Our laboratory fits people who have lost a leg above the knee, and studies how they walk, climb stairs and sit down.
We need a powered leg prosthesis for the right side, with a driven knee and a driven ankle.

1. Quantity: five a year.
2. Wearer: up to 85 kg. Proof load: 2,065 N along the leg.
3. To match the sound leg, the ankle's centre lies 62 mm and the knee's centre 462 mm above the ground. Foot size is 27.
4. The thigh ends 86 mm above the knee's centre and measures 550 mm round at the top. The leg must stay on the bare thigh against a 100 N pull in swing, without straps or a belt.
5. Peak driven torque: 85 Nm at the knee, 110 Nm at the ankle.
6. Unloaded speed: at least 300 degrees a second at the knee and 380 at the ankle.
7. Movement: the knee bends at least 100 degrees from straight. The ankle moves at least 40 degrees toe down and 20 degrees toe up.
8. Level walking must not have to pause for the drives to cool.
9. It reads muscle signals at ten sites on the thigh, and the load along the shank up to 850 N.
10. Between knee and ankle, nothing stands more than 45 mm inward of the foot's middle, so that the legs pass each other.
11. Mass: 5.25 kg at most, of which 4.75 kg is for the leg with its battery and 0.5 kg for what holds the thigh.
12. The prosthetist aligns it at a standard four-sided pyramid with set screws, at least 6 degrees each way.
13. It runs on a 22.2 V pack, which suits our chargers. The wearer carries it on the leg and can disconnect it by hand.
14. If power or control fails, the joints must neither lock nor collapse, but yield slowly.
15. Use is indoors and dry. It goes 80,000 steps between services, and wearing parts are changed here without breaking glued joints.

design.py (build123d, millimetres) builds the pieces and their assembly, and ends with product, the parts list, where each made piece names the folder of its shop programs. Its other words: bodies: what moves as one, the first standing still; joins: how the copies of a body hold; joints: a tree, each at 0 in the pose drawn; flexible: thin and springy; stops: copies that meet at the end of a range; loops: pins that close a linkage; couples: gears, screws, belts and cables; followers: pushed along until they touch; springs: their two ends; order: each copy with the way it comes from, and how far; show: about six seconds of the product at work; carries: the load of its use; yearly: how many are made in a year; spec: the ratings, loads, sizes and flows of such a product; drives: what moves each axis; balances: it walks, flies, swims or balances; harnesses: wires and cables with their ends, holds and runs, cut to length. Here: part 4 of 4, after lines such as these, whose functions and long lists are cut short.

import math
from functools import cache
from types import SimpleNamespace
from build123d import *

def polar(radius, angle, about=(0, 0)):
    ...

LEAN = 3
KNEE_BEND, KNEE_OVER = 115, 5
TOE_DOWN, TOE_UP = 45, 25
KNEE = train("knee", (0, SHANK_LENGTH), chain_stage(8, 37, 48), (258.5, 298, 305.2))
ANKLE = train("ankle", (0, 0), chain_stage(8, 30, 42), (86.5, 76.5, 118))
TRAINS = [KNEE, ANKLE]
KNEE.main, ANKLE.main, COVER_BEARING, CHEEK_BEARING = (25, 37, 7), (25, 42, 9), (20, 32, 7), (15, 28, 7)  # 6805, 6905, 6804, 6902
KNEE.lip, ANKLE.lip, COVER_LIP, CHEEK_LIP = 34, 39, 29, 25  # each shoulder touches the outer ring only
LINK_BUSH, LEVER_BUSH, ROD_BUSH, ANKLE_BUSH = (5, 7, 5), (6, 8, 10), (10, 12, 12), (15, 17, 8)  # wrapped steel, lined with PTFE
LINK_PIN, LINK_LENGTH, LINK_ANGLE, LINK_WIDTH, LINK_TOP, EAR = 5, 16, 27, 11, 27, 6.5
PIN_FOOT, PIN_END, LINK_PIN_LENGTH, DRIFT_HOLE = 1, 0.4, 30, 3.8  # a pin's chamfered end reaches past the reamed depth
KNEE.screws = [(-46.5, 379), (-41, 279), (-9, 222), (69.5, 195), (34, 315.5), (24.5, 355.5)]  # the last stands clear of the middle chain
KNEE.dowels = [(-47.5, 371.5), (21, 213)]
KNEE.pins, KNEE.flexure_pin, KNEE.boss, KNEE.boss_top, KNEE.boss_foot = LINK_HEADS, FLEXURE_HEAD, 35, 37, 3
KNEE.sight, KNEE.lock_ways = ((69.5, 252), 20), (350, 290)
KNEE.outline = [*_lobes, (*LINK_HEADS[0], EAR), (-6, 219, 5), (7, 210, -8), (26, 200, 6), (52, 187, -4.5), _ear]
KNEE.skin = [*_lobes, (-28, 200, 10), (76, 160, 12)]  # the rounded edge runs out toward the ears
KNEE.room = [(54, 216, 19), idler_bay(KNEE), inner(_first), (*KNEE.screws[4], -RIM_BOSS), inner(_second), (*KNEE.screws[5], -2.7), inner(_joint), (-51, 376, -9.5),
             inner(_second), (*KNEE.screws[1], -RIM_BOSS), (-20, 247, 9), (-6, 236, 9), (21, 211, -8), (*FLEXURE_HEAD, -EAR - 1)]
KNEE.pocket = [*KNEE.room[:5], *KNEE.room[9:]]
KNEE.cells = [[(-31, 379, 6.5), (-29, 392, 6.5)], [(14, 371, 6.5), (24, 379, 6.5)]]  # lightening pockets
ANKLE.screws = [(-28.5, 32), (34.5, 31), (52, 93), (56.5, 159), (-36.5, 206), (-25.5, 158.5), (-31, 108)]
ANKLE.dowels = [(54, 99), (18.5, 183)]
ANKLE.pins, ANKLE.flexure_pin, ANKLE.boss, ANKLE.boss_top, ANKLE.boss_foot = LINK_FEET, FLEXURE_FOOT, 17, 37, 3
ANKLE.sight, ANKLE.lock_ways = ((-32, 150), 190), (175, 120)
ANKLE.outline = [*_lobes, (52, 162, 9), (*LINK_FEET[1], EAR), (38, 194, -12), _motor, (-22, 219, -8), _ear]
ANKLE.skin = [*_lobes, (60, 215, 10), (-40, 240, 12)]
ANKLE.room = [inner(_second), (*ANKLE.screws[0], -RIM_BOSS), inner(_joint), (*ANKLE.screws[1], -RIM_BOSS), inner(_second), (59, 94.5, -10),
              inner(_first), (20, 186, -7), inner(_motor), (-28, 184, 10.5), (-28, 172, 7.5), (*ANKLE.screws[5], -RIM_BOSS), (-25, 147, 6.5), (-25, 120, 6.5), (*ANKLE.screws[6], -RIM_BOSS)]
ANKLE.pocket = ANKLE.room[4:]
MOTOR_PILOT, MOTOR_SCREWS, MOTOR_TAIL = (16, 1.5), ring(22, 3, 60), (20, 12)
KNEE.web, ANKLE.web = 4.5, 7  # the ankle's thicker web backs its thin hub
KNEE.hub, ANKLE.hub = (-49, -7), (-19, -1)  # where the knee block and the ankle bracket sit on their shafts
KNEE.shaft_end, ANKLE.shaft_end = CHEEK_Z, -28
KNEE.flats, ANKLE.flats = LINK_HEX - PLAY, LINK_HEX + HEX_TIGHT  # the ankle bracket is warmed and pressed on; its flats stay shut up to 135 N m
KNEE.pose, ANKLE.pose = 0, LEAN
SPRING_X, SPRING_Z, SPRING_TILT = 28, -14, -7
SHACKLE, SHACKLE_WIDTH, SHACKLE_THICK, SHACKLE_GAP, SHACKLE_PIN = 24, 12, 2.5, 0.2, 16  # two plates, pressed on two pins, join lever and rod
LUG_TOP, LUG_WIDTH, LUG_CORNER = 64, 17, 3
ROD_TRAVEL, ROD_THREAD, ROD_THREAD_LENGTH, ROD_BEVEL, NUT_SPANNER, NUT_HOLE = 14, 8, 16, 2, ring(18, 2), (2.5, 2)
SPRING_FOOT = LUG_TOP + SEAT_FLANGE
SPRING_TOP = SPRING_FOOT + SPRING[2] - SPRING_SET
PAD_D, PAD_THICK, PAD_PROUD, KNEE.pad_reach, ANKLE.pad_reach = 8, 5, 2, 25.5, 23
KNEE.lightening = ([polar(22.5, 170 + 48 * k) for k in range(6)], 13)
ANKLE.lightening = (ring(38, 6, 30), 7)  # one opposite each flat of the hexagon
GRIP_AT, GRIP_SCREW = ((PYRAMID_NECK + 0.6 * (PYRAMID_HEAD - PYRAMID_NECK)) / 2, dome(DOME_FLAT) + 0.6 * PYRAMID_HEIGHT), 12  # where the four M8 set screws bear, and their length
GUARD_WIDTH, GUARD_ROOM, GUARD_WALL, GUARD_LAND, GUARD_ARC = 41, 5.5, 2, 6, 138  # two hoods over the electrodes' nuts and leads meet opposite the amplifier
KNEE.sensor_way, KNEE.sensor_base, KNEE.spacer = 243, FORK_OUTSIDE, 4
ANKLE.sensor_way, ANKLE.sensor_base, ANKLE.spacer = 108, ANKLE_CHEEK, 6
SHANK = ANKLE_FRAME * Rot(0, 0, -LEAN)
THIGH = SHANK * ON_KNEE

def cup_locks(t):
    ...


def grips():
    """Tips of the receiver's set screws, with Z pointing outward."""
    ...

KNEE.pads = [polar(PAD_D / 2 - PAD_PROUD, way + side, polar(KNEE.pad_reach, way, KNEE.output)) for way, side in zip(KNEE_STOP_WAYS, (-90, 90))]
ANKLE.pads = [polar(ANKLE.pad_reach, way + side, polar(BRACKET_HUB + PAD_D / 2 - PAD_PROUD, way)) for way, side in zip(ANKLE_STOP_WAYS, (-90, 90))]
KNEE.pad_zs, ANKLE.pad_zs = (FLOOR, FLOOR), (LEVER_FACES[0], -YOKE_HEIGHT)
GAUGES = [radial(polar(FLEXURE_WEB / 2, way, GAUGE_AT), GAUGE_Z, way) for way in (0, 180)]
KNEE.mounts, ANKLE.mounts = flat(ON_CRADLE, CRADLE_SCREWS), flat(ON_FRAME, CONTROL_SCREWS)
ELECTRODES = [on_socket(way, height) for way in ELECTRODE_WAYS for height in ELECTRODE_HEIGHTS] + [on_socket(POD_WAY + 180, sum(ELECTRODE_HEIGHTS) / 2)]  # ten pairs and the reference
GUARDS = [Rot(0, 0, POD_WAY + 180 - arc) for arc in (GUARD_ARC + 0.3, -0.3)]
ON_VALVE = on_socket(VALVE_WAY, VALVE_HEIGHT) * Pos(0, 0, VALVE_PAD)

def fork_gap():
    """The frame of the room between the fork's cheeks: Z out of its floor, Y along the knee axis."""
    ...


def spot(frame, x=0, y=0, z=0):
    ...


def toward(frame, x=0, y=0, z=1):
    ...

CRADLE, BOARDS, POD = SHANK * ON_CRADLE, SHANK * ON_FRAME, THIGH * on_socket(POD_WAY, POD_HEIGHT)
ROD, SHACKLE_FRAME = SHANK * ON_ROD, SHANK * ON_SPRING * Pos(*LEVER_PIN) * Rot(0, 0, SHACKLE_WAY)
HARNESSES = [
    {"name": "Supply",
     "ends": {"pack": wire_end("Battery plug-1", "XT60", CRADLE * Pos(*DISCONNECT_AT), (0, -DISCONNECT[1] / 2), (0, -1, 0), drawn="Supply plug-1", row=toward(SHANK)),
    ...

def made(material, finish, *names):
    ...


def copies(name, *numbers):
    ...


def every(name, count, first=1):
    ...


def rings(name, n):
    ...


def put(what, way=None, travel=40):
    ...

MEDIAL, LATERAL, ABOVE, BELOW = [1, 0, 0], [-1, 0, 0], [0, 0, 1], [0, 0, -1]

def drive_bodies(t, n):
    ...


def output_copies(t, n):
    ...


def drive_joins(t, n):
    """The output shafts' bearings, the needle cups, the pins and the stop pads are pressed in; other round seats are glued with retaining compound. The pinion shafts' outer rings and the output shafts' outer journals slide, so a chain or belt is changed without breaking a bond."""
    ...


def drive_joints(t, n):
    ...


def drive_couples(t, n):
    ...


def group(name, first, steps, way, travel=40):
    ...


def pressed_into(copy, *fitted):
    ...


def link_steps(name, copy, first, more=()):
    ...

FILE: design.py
def spring_steps():
    """The ankle's bracket, spring and cheek. The bracket is pressed on while the shaft's other end is propped."""
    return [put("Rod bush-1", toward(ROD), 20), put(every("Cheek dowel", 2), LATERAL, 15),
            *group("spring rod", "Spring rod-1", [put("Lever bush-2", LATERAL, 15)], toward(ROD, z=-1), 100),
            *group("ankle bracket", "Ankle bracket-1", [put("Lever bush-1", MEDIAL, 15)], LATERAL, 60), put("Shackle plate-1", toward(ROD, 1, 0, 0), 30),
            *group("shackle", "Shackle plate-2", [put(every("Shackle pin", 2), MEDIAL, 10)], LATERAL, 20),
            put("Spring seat-1", toward(ROD), 90), put("Ankle spring-1", toward(ROD), 90), put("Spring nut-1", toward(ROD), 20),
            *group("ankle cheek", "Ankle cheek-1", [put("Ankle bush-1", MEDIAL, 15)], LATERAL, 20), put(every("Cheek screw", 2), LATERAL, 20)]


def gear_steps(t, n):
    """The endless chains are hung on their loose wheels, and all go into the housing together."""
    joint = t.name.title()
    return group(f"{t.name} gears", f"Second shaft-{n}", [
        put(f"Middle sprocket-{n}", LATERAL, 20), put(rings("Second", n), LATERAL, 15),
        *group(f"{t.name} first shaft", f"First shaft-{n}", [put(rings("Second", n + 2), LATERAL, 15)], MEDIAL, 50), {"put": [f"Middle chain-{n}"], "in_place": "wound"},
        put(f"{joint} sprocket-1", MEDIAL), {"put": [f"{joint} chain-1"], "in_place": "wound"}], MEDIAL, 50)


def unit_steps(t, n):
    """One joint, from its bare housing to the open gear case with its angle sensor. Bearings are pressed on their shafts first, and into a housing by the outer ring."""
    joint = t.name.title()
    if t is KNEE:
        output = [put(copies("Stop pad", 1, 2), MEDIAL, 15), put(rings("Cheek", 1), MEDIAL, 80),
                  *group("knee block", "Knee block-1", [put("Knee shim-1", LATERAL, 10)], toward(SHANK * fork_gap()), 80)]
    else:
        output = [put(copies("Stop pad", 3, 4), LATERAL, 20)]
    return [
        put(f"{joint} housing-1"), put([*every("Cover dowel", 2, 2 * n - 1), *every("Link pin", 2, 2 * n - 1), f"Flexure pin-{n}"], MEDIAL, 15), *output,
        *group(f"{t.name} first tensioner", f"Second carrier-{n + 2}", [put(f"First tie rod-{n}", MEDIAL, 15)], MEDIAL),
        *group(f"{t.name} second tensioner", f"Second carrier-{n}", [put(f"Second tie rod-{n}", MEDIAL, 15)], MEDIAL), put(copies("Carrier clip", n, n + 2), LATERAL, 10),
        *group(f"{t.name} shaft", f"{joint} shaft-1", [put(rings(joint, 1), LATERAL, 80)], MEDIAL, 80),
        *spring_steps() * (t is ANKLE), put(f"Magnet cap-{n}", LATERAL, 20), put(f"Magnet-{n}", LATERAL, 10),
        *group(f"{t.name} cup", f"Motor cup-{n}", [put(rings("Idler", k), MEDIAL, 25) for k in range(3 * n - 2, 3 * n + 1)], MEDIAL),
        *group(f"{t.name} motor", [f"Motor-{n}", f"Motor rotor-{n}", f"Motor tail-{n}"], [put(f"Motor pulley-{n}", MEDIAL, 25), put(rings("Motor", n), MEDIAL, 10)], LATERAL, 60),
        put(every("Motor screw", 3, 3 * n - 2), MEDIAL, 30), *gear_steps(t, n),
        put(f"Large pulley-{n}", MEDIAL), put(rings("First", n), MEDIAL, 15), {"put": [f"Belt-{n}"], "in_place": "wound"},
        *[put(f"Cup set screw-{2 * n - 1 + k}", toward(SHANK * lock), 6) for k, lock in enumerate(cup_locks(t))],
        put(f"First carrier-{n}", MEDIAL, 15),
        *group(f"{t.name} needle carrier", f"Needle carrier-{n}", [put([f"Needle bearing cup-{n}", f"Needle bearing needles-{n}"], LATERAL, 15)], MEDIAL, 15), put(f"Thrust washer-{n}", MEDIAL, 10),
        put(every(f"{joint} spacer", 2), LATERAL, 20), put(f"Angle board-{n}", LATERAL, 20), put(every(f"{joint} sensor screw", 2), LATERAL, 30)]


def cover_steps(t, n):
    return [*group(f"{t.name} cover", f"{t.name.title()} cover-1", [put(rings("Cover", n), LATERAL, 25)], MEDIAL), put(every("Rim screw", len(t.screws), 1 + (n - 1) * len(KNEE.screws)), MEDIAL),
            *[step for size in ("Small", "Large") for step in (put(f"{size} cap-{n}", MEDIAL, 15), put(every(f"{size} cap screw", 2, 2 * n - 1), MEDIAL, 15))]]


ALLOY, SATIN = "aluminium 7075-T6", "aluminium"
MOTOR = "brushless motor, four-pole, 30 x 64, 200 W, 20.5 mNm/A, with Hall sensors and winding thermistor"
PACK = "lithium polymer battery 6S 22.2 V 4.6 Ah 25C, with 80 A protection, balancer and thermistor"
LEAD = "in-line circular connector pair M8, 4 poles, overmoulded"
NEEDLE = "drawn cup needle bearing B-65, full complement, 9.52 x 14.29 x 7.92"
VALVE = "prosthetic suction socket valve, one-way, with release button, 24 mm seat"
BLACK_SCREWS = {"Rim screw": "ISO4762 M3x25", "Cup set screw": "ISO4026 M3x3",
                "Motor screw": "ISO10642 M3x8", "Knee sensor screw": "ISO4762 M3x12", "Ankle sensor screw": "ISO4762 M3x12", "Cheek screw": "ISO10642 M4x14",
                "Socket screw": "ISO10642 M6x14", "Lid screw": "ISO10642 M3x14", "Foot bolt": "ISO10642 M8x30", "Cradle screw": "ISO10642 M3x14",
                "Frame screw": "ISO4762 M3x20", "Board screw": "ISO4762 M3x6", "Sink screw": "ISO4762 M3x6"}
STANDARD = {"Small cap screw": "ISO10642 M2x6", "Large cap screw": "ISO10642 M2.5x8",
            "Pyramid screw": "ISO10642 M4x14", "Alignment screw": "ISO4026 M8x12", "Cover dowel": "ISO2338 3x10", "Cheek dowel": "ISO2338 4x12",
            "Electrode nut": "ISO4032 M3", "Socket insert": "INSERT M3x4", "Frame insert": "INSERT M3x4",
            **{f"{name} bearing {side} ring": f"BEARING {number}" for side in ("outer", "inner")
               for name, number in [("First", 686), ("Idler", 688), ("Second", 608), ("Knee", 6805), ("Cover", 6804), ("Cheek", 6902)]}}
UP_THIGH, DOWN_THIGH = toward(THIGH), toward(THIGH, 0, 0, -1)
# All screws in metal and both magnet caps are set with thread locker. The chains are waxed, so that no grease reaches the belts.
LEG_STEPS = [
    *unit_steps(ANKLE, 2),
    *link_steps("load cell", "Load flexure-1", 9, [put(f"Strain gauge-{k}", toward(SHANK * place), 10) for k, place in enumerate(GAUGES, 1)]),
    *link_steps("front link", "Coupling link-1", 1), *link_steps("rear link", "Coupling link-2", 5),
    {"group": "knee unit", "steps": unit_steps(KNEE, 1)}, put("@knee unit", LATERAL, 120),
    *cover_steps(ANKLE, 2), *cover_steps(KNEE, 1), put("Junction strip-1", MEDIAL, 10),
    put("Foot plate-1", BELOW), put("Backing plate-1", BELOW), put(every("Foot bolt", 2), BELOW),
    put("Forefoot cushion-1", BELOW), put("Heel wedge-1", BELOW), put("Sole-1", BELOW), put("Toe pad-1", ABOVE, 20),
    put("Pyramid-1", UP_THIGH), put(every("Pyramid screw", 4), UP_THIGH),
    *group("board frame", "Board frame-1", [put(every("Frame insert", 4), LATERAL, 10)], LATERAL, 70), put("Control board-1", LATERAL, 60), put(every("Frame screw", 4), LATERAL, 60),
    *group("drive board", "Drive board-1", [put("Thermal pad-1", LATERAL, 20), put("Heat sink-1", LATERAL, 20), put(every("Sink screw", 2), MEDIAL, 20)], LATERAL),
    put(every("Board screw", 4), LATERAL, 20),
    put("Battery cradle-1", LATERAL, 70), put(every("Cradle screw", 4), LATERAL, 70), put("Battery pad-1", LATERAL, 70),
    put(["Battery-1", "Battery plug-1"], LATERAL, 70), {"put": ["Battery strap-1"], "in_place": "tied"}, put("Supply plug-1", toward(CRADLE, 0, -1, 0), 12),
]
SOCKET_STEPS = [
    put("Socket-1"), put("Socket anchor-1", UP_THIGH, 290), put("End pad-1", UP_THIGH, 290), put("Receiver-1", DOWN_THIGH), put(every("Socket screw", 4), DOWN_THIGH),
    put(["Valve seat-1", "Valve core-1"], toward(THIGH * ON_VALVE), 20),
    *[step for k, place in enumerate(ELECTRODES, 1)
      for step in (put(f"Electrode-{k}", toward(THIGH * place, 0, 0, -1), 15), put(f"Electrode nut-{k}", toward(THIGH * place), 15))],
    put(every("Socket insert", 4), toward(POD), 15), put("Amplifier board-1", toward(POD), 20), put(["Lead socket-1", "Lead ring-1", "Lead plug-1"], DOWN_THIGH),
    put("Amplifier lid-1", toward(POD), 20), put(every("Lid screw", 4), toward(POD), 20),
    *[put(f"Electrode guard-{k}", toward(THIGH * place, *polar(1, GUARD_ARC / 2), 0), 60) for k, place in enumerate(GUARDS, 1)],
    put("Alignment screw-4", toward(THIGH * grips()[3]), 15),
]

product = {
    "name": "Powered knee and ankle prosthesis",
    "yearly": 5,
    "pieces": {
        **made(ALLOY, SATIN, "Knee housing", "Ankle housing", "Knee cover", "Ankle cover", "Load flexure", "First carrier", "Second carrier", "Needle carrier",
               "Small cap", "Large cap", "Motor cup", "Large pulley", "Socket anchor", "Ankle cheek", "Spring seat", "Spring nut", "Backing plate"),
        **made(ALLOY, "polished aluminium", "Coupling link", "Knee block", "Ankle bracket"),
        **made("aluminium 6061-T6", "black anodised", "Heat sink"),
        **made("case-hardening steel 16MnCr5", "steel", "First shaft", "Second shaft"),
        **made("alloy steel 42CrMo4", "blackened steel", "Middle sprocket", "Knee sprocket", "Ankle sprocket", "Knee shaft", "Ankle shaft", "First tie rod", "Second tie rod", "Spring rod"),
        **made("steel C45", "blackened steel", "Shackle plate"),
        **made("stainless steel 420", "polished stainless steel", "Pyramid"),
        **made("stainless steel 316", "stainless steel", "Magnet cap", "Electrode"),
        **made("rubber", "black rubber", "Sole", "Toe pad", "Junction strip"),
        **made("TPU", "black plastic", "Stop pad"),  # 95 Shore A
        **made("foam", "#5aa9d2 plastic", "Heel wedge"),  # firm midsole EVA, 55 Shore C, about 2 MPa
        **made("foam", "black foam", "Battery pad", "End pad", "Forefoot cushion"),
        **made("silicone", "grey rubber", "Thermal pad"),
        **made("PA12", "black plastic", "Socket", "Electrode guard", "Amplifier lid", "Board frame"),
        **made("PA12", "light grey plastic", "Battery cradle"),
        **made("FR4", "#14602f plastic", "Drive board", "Control board", "Angle board", "Amplifier board"),
        **{name: {"bought": size, "finish": "blackened steel"} for name, size in BLACK_SCREWS.items()},
        **{name: {"bought": size} for name, size in STANDARD.items()},
        **{f"Ankle bearing {side} ring": {"bought": "deep groove ball bearing 6905-2RS, 25 x 42 x 9", "material": "bearing steel 100Cr6", "finish": "bright steel", "grams": grams}
           for side, grams in [("outer", 28), ("inner", 14)]},
        **{f"Motor bearing {side} ring": {"bought": "deep groove ball bearing MR105-2Z, 5 x 10 x 4", "material": "bearing steel 100Cr6", "finish": "bright steel", "grams": grams}
           for side, grams in [("outer", 0.9), ("inner", 0.4)]},
        **{name: {"bought": "wrapped composite bush {} x {} x {}".format(*size), "material": "mild steel strip with sintered bronze and PTFE lining", "finish": "tin-plated steel", "grams": grams}
           for name, size, grams in [("Link bush", LINK_BUSH, 0.7), ("Lever bush", LEVER_BUSH, 1.65), ("Rod bush", ROD_BUSH, 3.1), ("Ankle bush", ANKLE_BUSH, 3)]},
        **{name: {"bought": f"hardened dowel pin {d} m6 x {length}, steel, ISO 8734", "material": "hardened steel, 60 HRC", "finish": "bright steel", "grams": grams}
           for name, d, length, grams in [("Link pin", LINK_PIN, LINK_PIN_LENGTH, 4.6), ("Flexure pin", LINK_PIN, LINK_PIN_LENGTH, 4.6), ("Shackle pin", LEVER_BUSH[0], SHACKLE_PIN, 3.55)]},
        "Ankle spring": {"bought": "die spring JIS B 5012, extra heavy, 25 x 12.5, free length 75, 320 N/mm", "material": "spring steel", "finish": "blackened steel", "grams": 145},
        "Foot plate": {"bought": "low prosthetic foot plate, carbon, size 27, for a wearer of 85 kg", "material": "carbon fibre and epoxy", "finish": "black plastic", "grams": 130},
        "Magnet": {"bought": "encoder magnet 6 x 2.5, N35H, diametrically magnetised", "material": "NdFeB", "finish": "nickel", "grams": 0.53},
        "Thrust washer": {"bought": "ptfe washer M4, 4.3 x 9 x 0.8", "material": "PTFE", "finish": "white plastic", "grams": 0.09},
        "Knee shim": {"bought": "support washer DIN 988, 16 x 22 x 1.5", "material": "spring steel", "finish": "steel", "grams": 2.1},
        "Carrier clip": {"bought": "shaft circlip DIN 471 28 x 1.5, groove 26.6 x 1.6", "material": "spring steel", "finish": "blackened steel", "grams": 2.7, "flexible": True},
        "Needle bearing cup": {"bought": NEEDLE, "material": "case-hardened sheet steel", "finish": "bright steel", "grams": 2.3},
        "Needle bearing needles": {"bought": NEEDLE, "material": "bearing steel 100Cr6", "finish": "bright steel", "grams": 2},
        "Receiver": {"bought": "prosthetic four-hole socket adapter with pyramid receiver, ISO 10328, 125 kg", "material": "titanium Ti-6Al-4V", "finish": "chrome", "grams": 75,
                     "threads": [{"male": False, "d": 8, "pitch": 1.25, "from": spot(grip, z=GRIP_SCREW), "to": spot(grip, z=4)} for grip in grips()]},
        "Valve seat": {"bought": VALVE, "material": "ABS", "finish": "black plastic", "grams": 2},
        "Valve core": {"bought": VALVE, "material": "ABS", "finish": "black plastic", "grams": 4},
        "Motor": {"bought": MOTOR, "material": "steel", "finish": "chrome", "grams": 222,
                  "threads": [{"male": False, "d": 3, "pitch": 0.5, "from": [*p, 0], "to": [*p, -6]} for p in MOTOR_SCREWS]},
        "Motor rotor": {"bought": MOTOR, "material": "steel", "finish": "steel", "grams": 72},
        "Motor tail": {"bought": MOTOR, "material": "PBT-GF30", "finish": "black plastic", "grams": 6},
        "Motor pulley": {"bought": "timing pulley 2MGT, 16 teeth, for a 15 mm belt, flanged, D-bore 5", "material": "steel", "finish": "steel", "grams": 6},
        "Belt": {"bought": "timing belt 288-2MGT-15, endless, 144 teeth", "material": "rubber", "finish": "black rubber", "grams": 6, "flexible": True},
        "Middle chain": {"bought": "roller chain 04C-1, simplex, 46 pitches", "material": "steel", "finish": "steel", "grams": 41},
        "Knee chain": {"bought": "roller chain 04CH-2, heavy series, duplex, 48 pitches", "material": "steel", "finish": "steel", "grams": 100},
        "Ankle chain": {"bought": "roller chain 04CH-2, heavy series, duplex, 42 pitches", "material": "steel", "finish": "steel", "grams": 88},
        **{f"{t.name.title()} spacer": {"bought": f"aluminium round spacer M3 x {t.spacer}, plain, outside 6", "material": "aluminium", "finish": "aluminium", "grams": 0.055 * t.spacer} for t in TRAINS},
        "Strain gauge": {"bought": "foil strain gauge, tee rosette as a half bridge, 350 ohm, sealed, with leads", "material": "polyimide", "finish": "#b8791e plastic", "grams": 0.2},
        "Battery": {"bought": PACK, "material": "lithium polymer cells", "finish": "#1d2130 plastic", "grams": 620},
        "Battery plug": {"bought": PACK, "material": "PA6", "finish": "black plastic", "grams": 6},
        "Supply plug": {"bought": "XT60 plug, 30 A", "material": "PA6", "finish": "black plastic", "grams": 4},
        "Battery strap": {"bought": "hook-and-loop strap 20 x 250", "material": "fabric", "finish": "black fabric", "grams": 5, "flexible": True},
        "Lead socket": {"bought": LEAD, "material": "TPU", "finish": "black plastic", "grams": 5},
        "Lead ring": {"bought": LEAD, "material": "brass", "finish": "nickel", "grams": 4},
        "Lead plug": {"bought": LEAD, "material": "TPU", "finish": "black plastic", "grams": 4},
    },
    "bodies": {
        "foot": ["Sole-1", "Heel wedge-1", "Forefoot cushion-1", "Foot plate-1", "Backing plate-1", "Toe pad-1", *every("Foot bolt", 2), "Ankle bracket-1", "Lever bush-1", *output_copies(ANKLE, 2)],
        "shank": [copy for count, names in {
            1: ["Knee housing", "Ankle housing", "Knee cover", "Ankle cover", "Load flexure", "Junction strip", "Cheek bearing outer ring", "Ankle cheek", "Ankle bush", "Rod bush",
                "Knee bearing outer ring", "Ankle bearing outer ring", "Knee chain", "Ankle chain",
                "Battery cradle", "Battery pad", "Battery", "Battery plug", "Supply plug", "Battery strap", "Board frame", "Control board", "Drive board", "Thermal pad", "Heat sink"],
            2: ["Coupling link", "Flexure pin", "Strain gauge", "Thrust washer", "Cheek dowel", "Cheek screw", "First carrier", "Small cap", "Needle carrier", "Large cap", "First tie rod", "Second tie rod",
                "First bearing outer ring", "Needle bearing cup", "Cover bearing outer ring", "Motor bearing outer ring",
                "Motor cup", "Motor", "Motor tail", "Belt", "Middle chain", "Knee spacer", "Ankle spacer", "Angle board", "Knee sensor screw", "Ankle sensor screw", "Sink screw"],
            4: ["Cover dowel", "Link pin", "Stop pad", "Second carrier", "Carrier clip", "Small cap screw", "Large cap screw", "Second bearing outer ring", "Cup set screw",
                "Cradle screw", "Frame screw", "Frame insert", "Board screw"],
            6: ["Motor screw", "Idler bearing inner ring"], 12: ["Link bush"], 13: ["Rim screw"]}.items() for name in names for copy in every(name, count)],
        "thigh": ["Knee block-1", *output_copies(KNEE, 1), "Cheek bearing inner ring-1", "Knee shim-1", "Pyramid-1", *every("Pyramid screw", 4), "Receiver-1", *every("Alignment screw", 4),
                  "Socket-1", "Socket anchor-1", "End pad-1", *every("Socket screw", 4), "Valve seat-1", "Valve core-1",
                  *every("Electrode", len(ELECTRODES)), *every("Electrode nut", len(ELECTRODES)), *every("Electrode guard", 2),
                  *every("Socket insert", 4), "Amplifier board-1", "Amplifier lid-1", *every("Lid screw", 4), "Lead socket-1", "Lead ring-1", "Lead plug-1"],
        "shackle": [*every("Shackle plate", 2), *every("Shackle pin", 2)], "spring rod": ["Spring rod-1", "Lever bush-2", "Spring nut-1"], "spring seat": ["Spring seat-1", "Ankle spring-1"],
        **drive_bodies(KNEE, 1), **drive_bodies(ANKLE, 2),
    },
    "joins": [
        *drive_joins(KNEE, 1), *drive_joins(ANKLE, 2),
        *pressed_into("Coupling link-1", *every("Link bush", 4)), *pressed_into("Coupling link-2", *every("Link bush", 4, 5)), *pressed_into("Load flexure-1", *every("Link bush", 4, 9)),
        *pressed_into("Ankle bracket-1", "Ankle shaft-1", "Lever bush-1"), *pressed_into("Spring rod-1", "Lever bush-2"), *pressed_into("Ankle cheek-1", "Ankle bush-1"),
        *pressed_into("Ankle housing-1", "Rod bush-1", *every("Cheek dowel", 2)), *[join for plate in every("Shackle plate", 2) for join in pressed_into(plate, *every("Shackle pin", 2))],
        ["Knee shim-1", "Knee block-1", "glue"], *[[gauge, "Load flexure-1", "glue"] for gauge in every("Strain gauge", 2)], ["Junction strip-1", "Ankle cover-1", "glue"],
        *[[foam, other, "glue"] for foam in ("Heel wedge-1", "Forefoot cushion-1") for other in ("Foot plate-1", "Sole-1")], ["Toe pad-1", "Foot plate-1", "glue"], ["End pad-1", "Socket-1", "glue"],
        ["Battery pad-1", "Battery cradle-1", "glue"],
        ["Battery strap-1", "Battery-1", "tie"], ["Battery strap-1", "Battery cradle-1", "tie"],  # closed by hook and loop
        # The knurled inserts are melted in
        *[[insert, "Board frame-1", "press"] for insert in every("Frame insert", 4)], *[[insert, "Socket-1", "press"] for insert in every("Socket insert", 4)],
        # The anchor, the valve and each electrode are bedded airtight in epoxy
        *[[copy, "Socket-1", "glue"] for copy in ["Socket anchor-1", "Valve seat-1", *every("Electrode", len(ELECTRODES)), *every("Electrode guard", 2), "Lead socket-1"]],
        ["Supply plug-1", "Battery plug-1", "press"],  # held by its sprung contacts and pulled by hand
    ],
    "joints": [
        {"name": "ankle", "type": "hinge", "on": "foot", "moves": "shank", "at": spot(SHANK), "axis": MEDIAL, "range": [LEAN - TOE_DOWN, LEAN + TOE_UP]},
        {"name": "knee", "type": "hinge", "on": "shank", "moves": "thigh", "at": spot(SHANK, *KNEE.output), "axis": LATERAL, "range": [-KNEE_OVER, KNEE_BEND]},
        {"name": "shackle", "type": "hinge", "on": "foot", "moves": "shackle", "at": spot(SHACKLE_FRAME, z=SPRING_Z), "axis": MEDIAL},
        {"name": "spring rod", "type": "slide", "on": "shank", "moves": "spring rod", "at": spot(ROD, z=LUG_TOP - ROD_BUSH[2] / 2), "axis": toward(ROD), "range": [-ROD_TRAVEL, ROD_TRAVEL]},
        {"name": "spring seat", "type": "slide", "on": "spring rod", "moves": "spring seat", "at": spot(ROD, z=SPRING_FOOT), "axis": toward(ROD), "range": [0, ROD_TRAVEL]},
        *drive_joints(KNEE, 1), *drive_joints(ANKLE, 2),
    ],
    "couples": [*drive_couples(KNEE, 1), *drive_couples(ANKLE, 2)],
    "loops": [{"between": ["shackle", "spring rod"], "at": spot(SHACKLE_FRAME, SHACKLE, 0, SPRING_Z), "axis": MEDIAL}],
    "followers": [{"joint": "spring seat", "between": ["Spring seat-1", "Ankle housing-1"], "toward": -1}],
    "stops": [{"joint": "spring seat", "at": 0, "between": ["Spring seat-1", "Spring rod-1"]}],
    "springs": [{"copy": "Ankle spring-1", "from": ["spring seat", spot(ROD, z=SPRING_FOOT)], "to": ["spring rod", spot(ROD, z=SPRING_TOP)]}],
    # Rated: 5 A without end in free air, and the thermistors meter out what is drawn beyond it.
    # Peak: 26 A at the knee and 42 A at the ankle, at 90% efficiency; speed: 11,200 rpm unloaded, on the 24 V of a charged pack.
    "drives": [{"joint": "knee", "by": ["Motor-1", "Motor rotor-1"], "rated": 16, "peak": 85, "speed": 380, "brake": False},
               {"joint": "ankle", "by": ["Motor-2", "Motor rotor-2"], "rated": 13, "peak": 110, "speed": 470, "brake": False}],
    "harnesses": HARNESSES,
    # The receiver's inner set screw is fitted first, and hooks under the pyramid.
    "order": [*LEG_STEPS, {"group": "socket", "steps": SOCKET_STEPS},
              {"put": ["@socket"], "path": [[6.5 * v for v in toward(THIGH * grips()[3], -1, 0, 0)], [30 * v for v in UP_THIGH]]},
              *[put(f"Alignment screw-{k}", toward(THIGH * grip), 14) for k, grip in enumerate(grips()[:3], 1)]],
    "show": [{"move": {"ankle": -10, "knee": 4}, "seconds": 0.6}, {"move": {"ankle": 10, "knee": 18}, "seconds": 0.7}, {"move": {"ankle": 16, "knee": 3}, "seconds": 0.7},
             {"move": {"ankle": -15, "knee": 40}, "seconds": 0.9}, {"move": {"ankle": 18, "knee": 105}, "seconds": 1.6}, {"move": {"ankle": 0, "knee": 0}, "seconds": 1.5}],
    "balances": True,
    "carries": [{"on": ["Socket-1"], "newtons": 850}],  # a wearer of 85 kg on this leg alone
    "spec": {"grams": 5250, "volts": 22.2,
             "loads": [{"joint": "knee", "newton_metres": 85}, {"joint": "ankle", "newton_metres": 110}, {"on": "Receiver-1", "newtons": 2065, "way": BELOW}]},
}
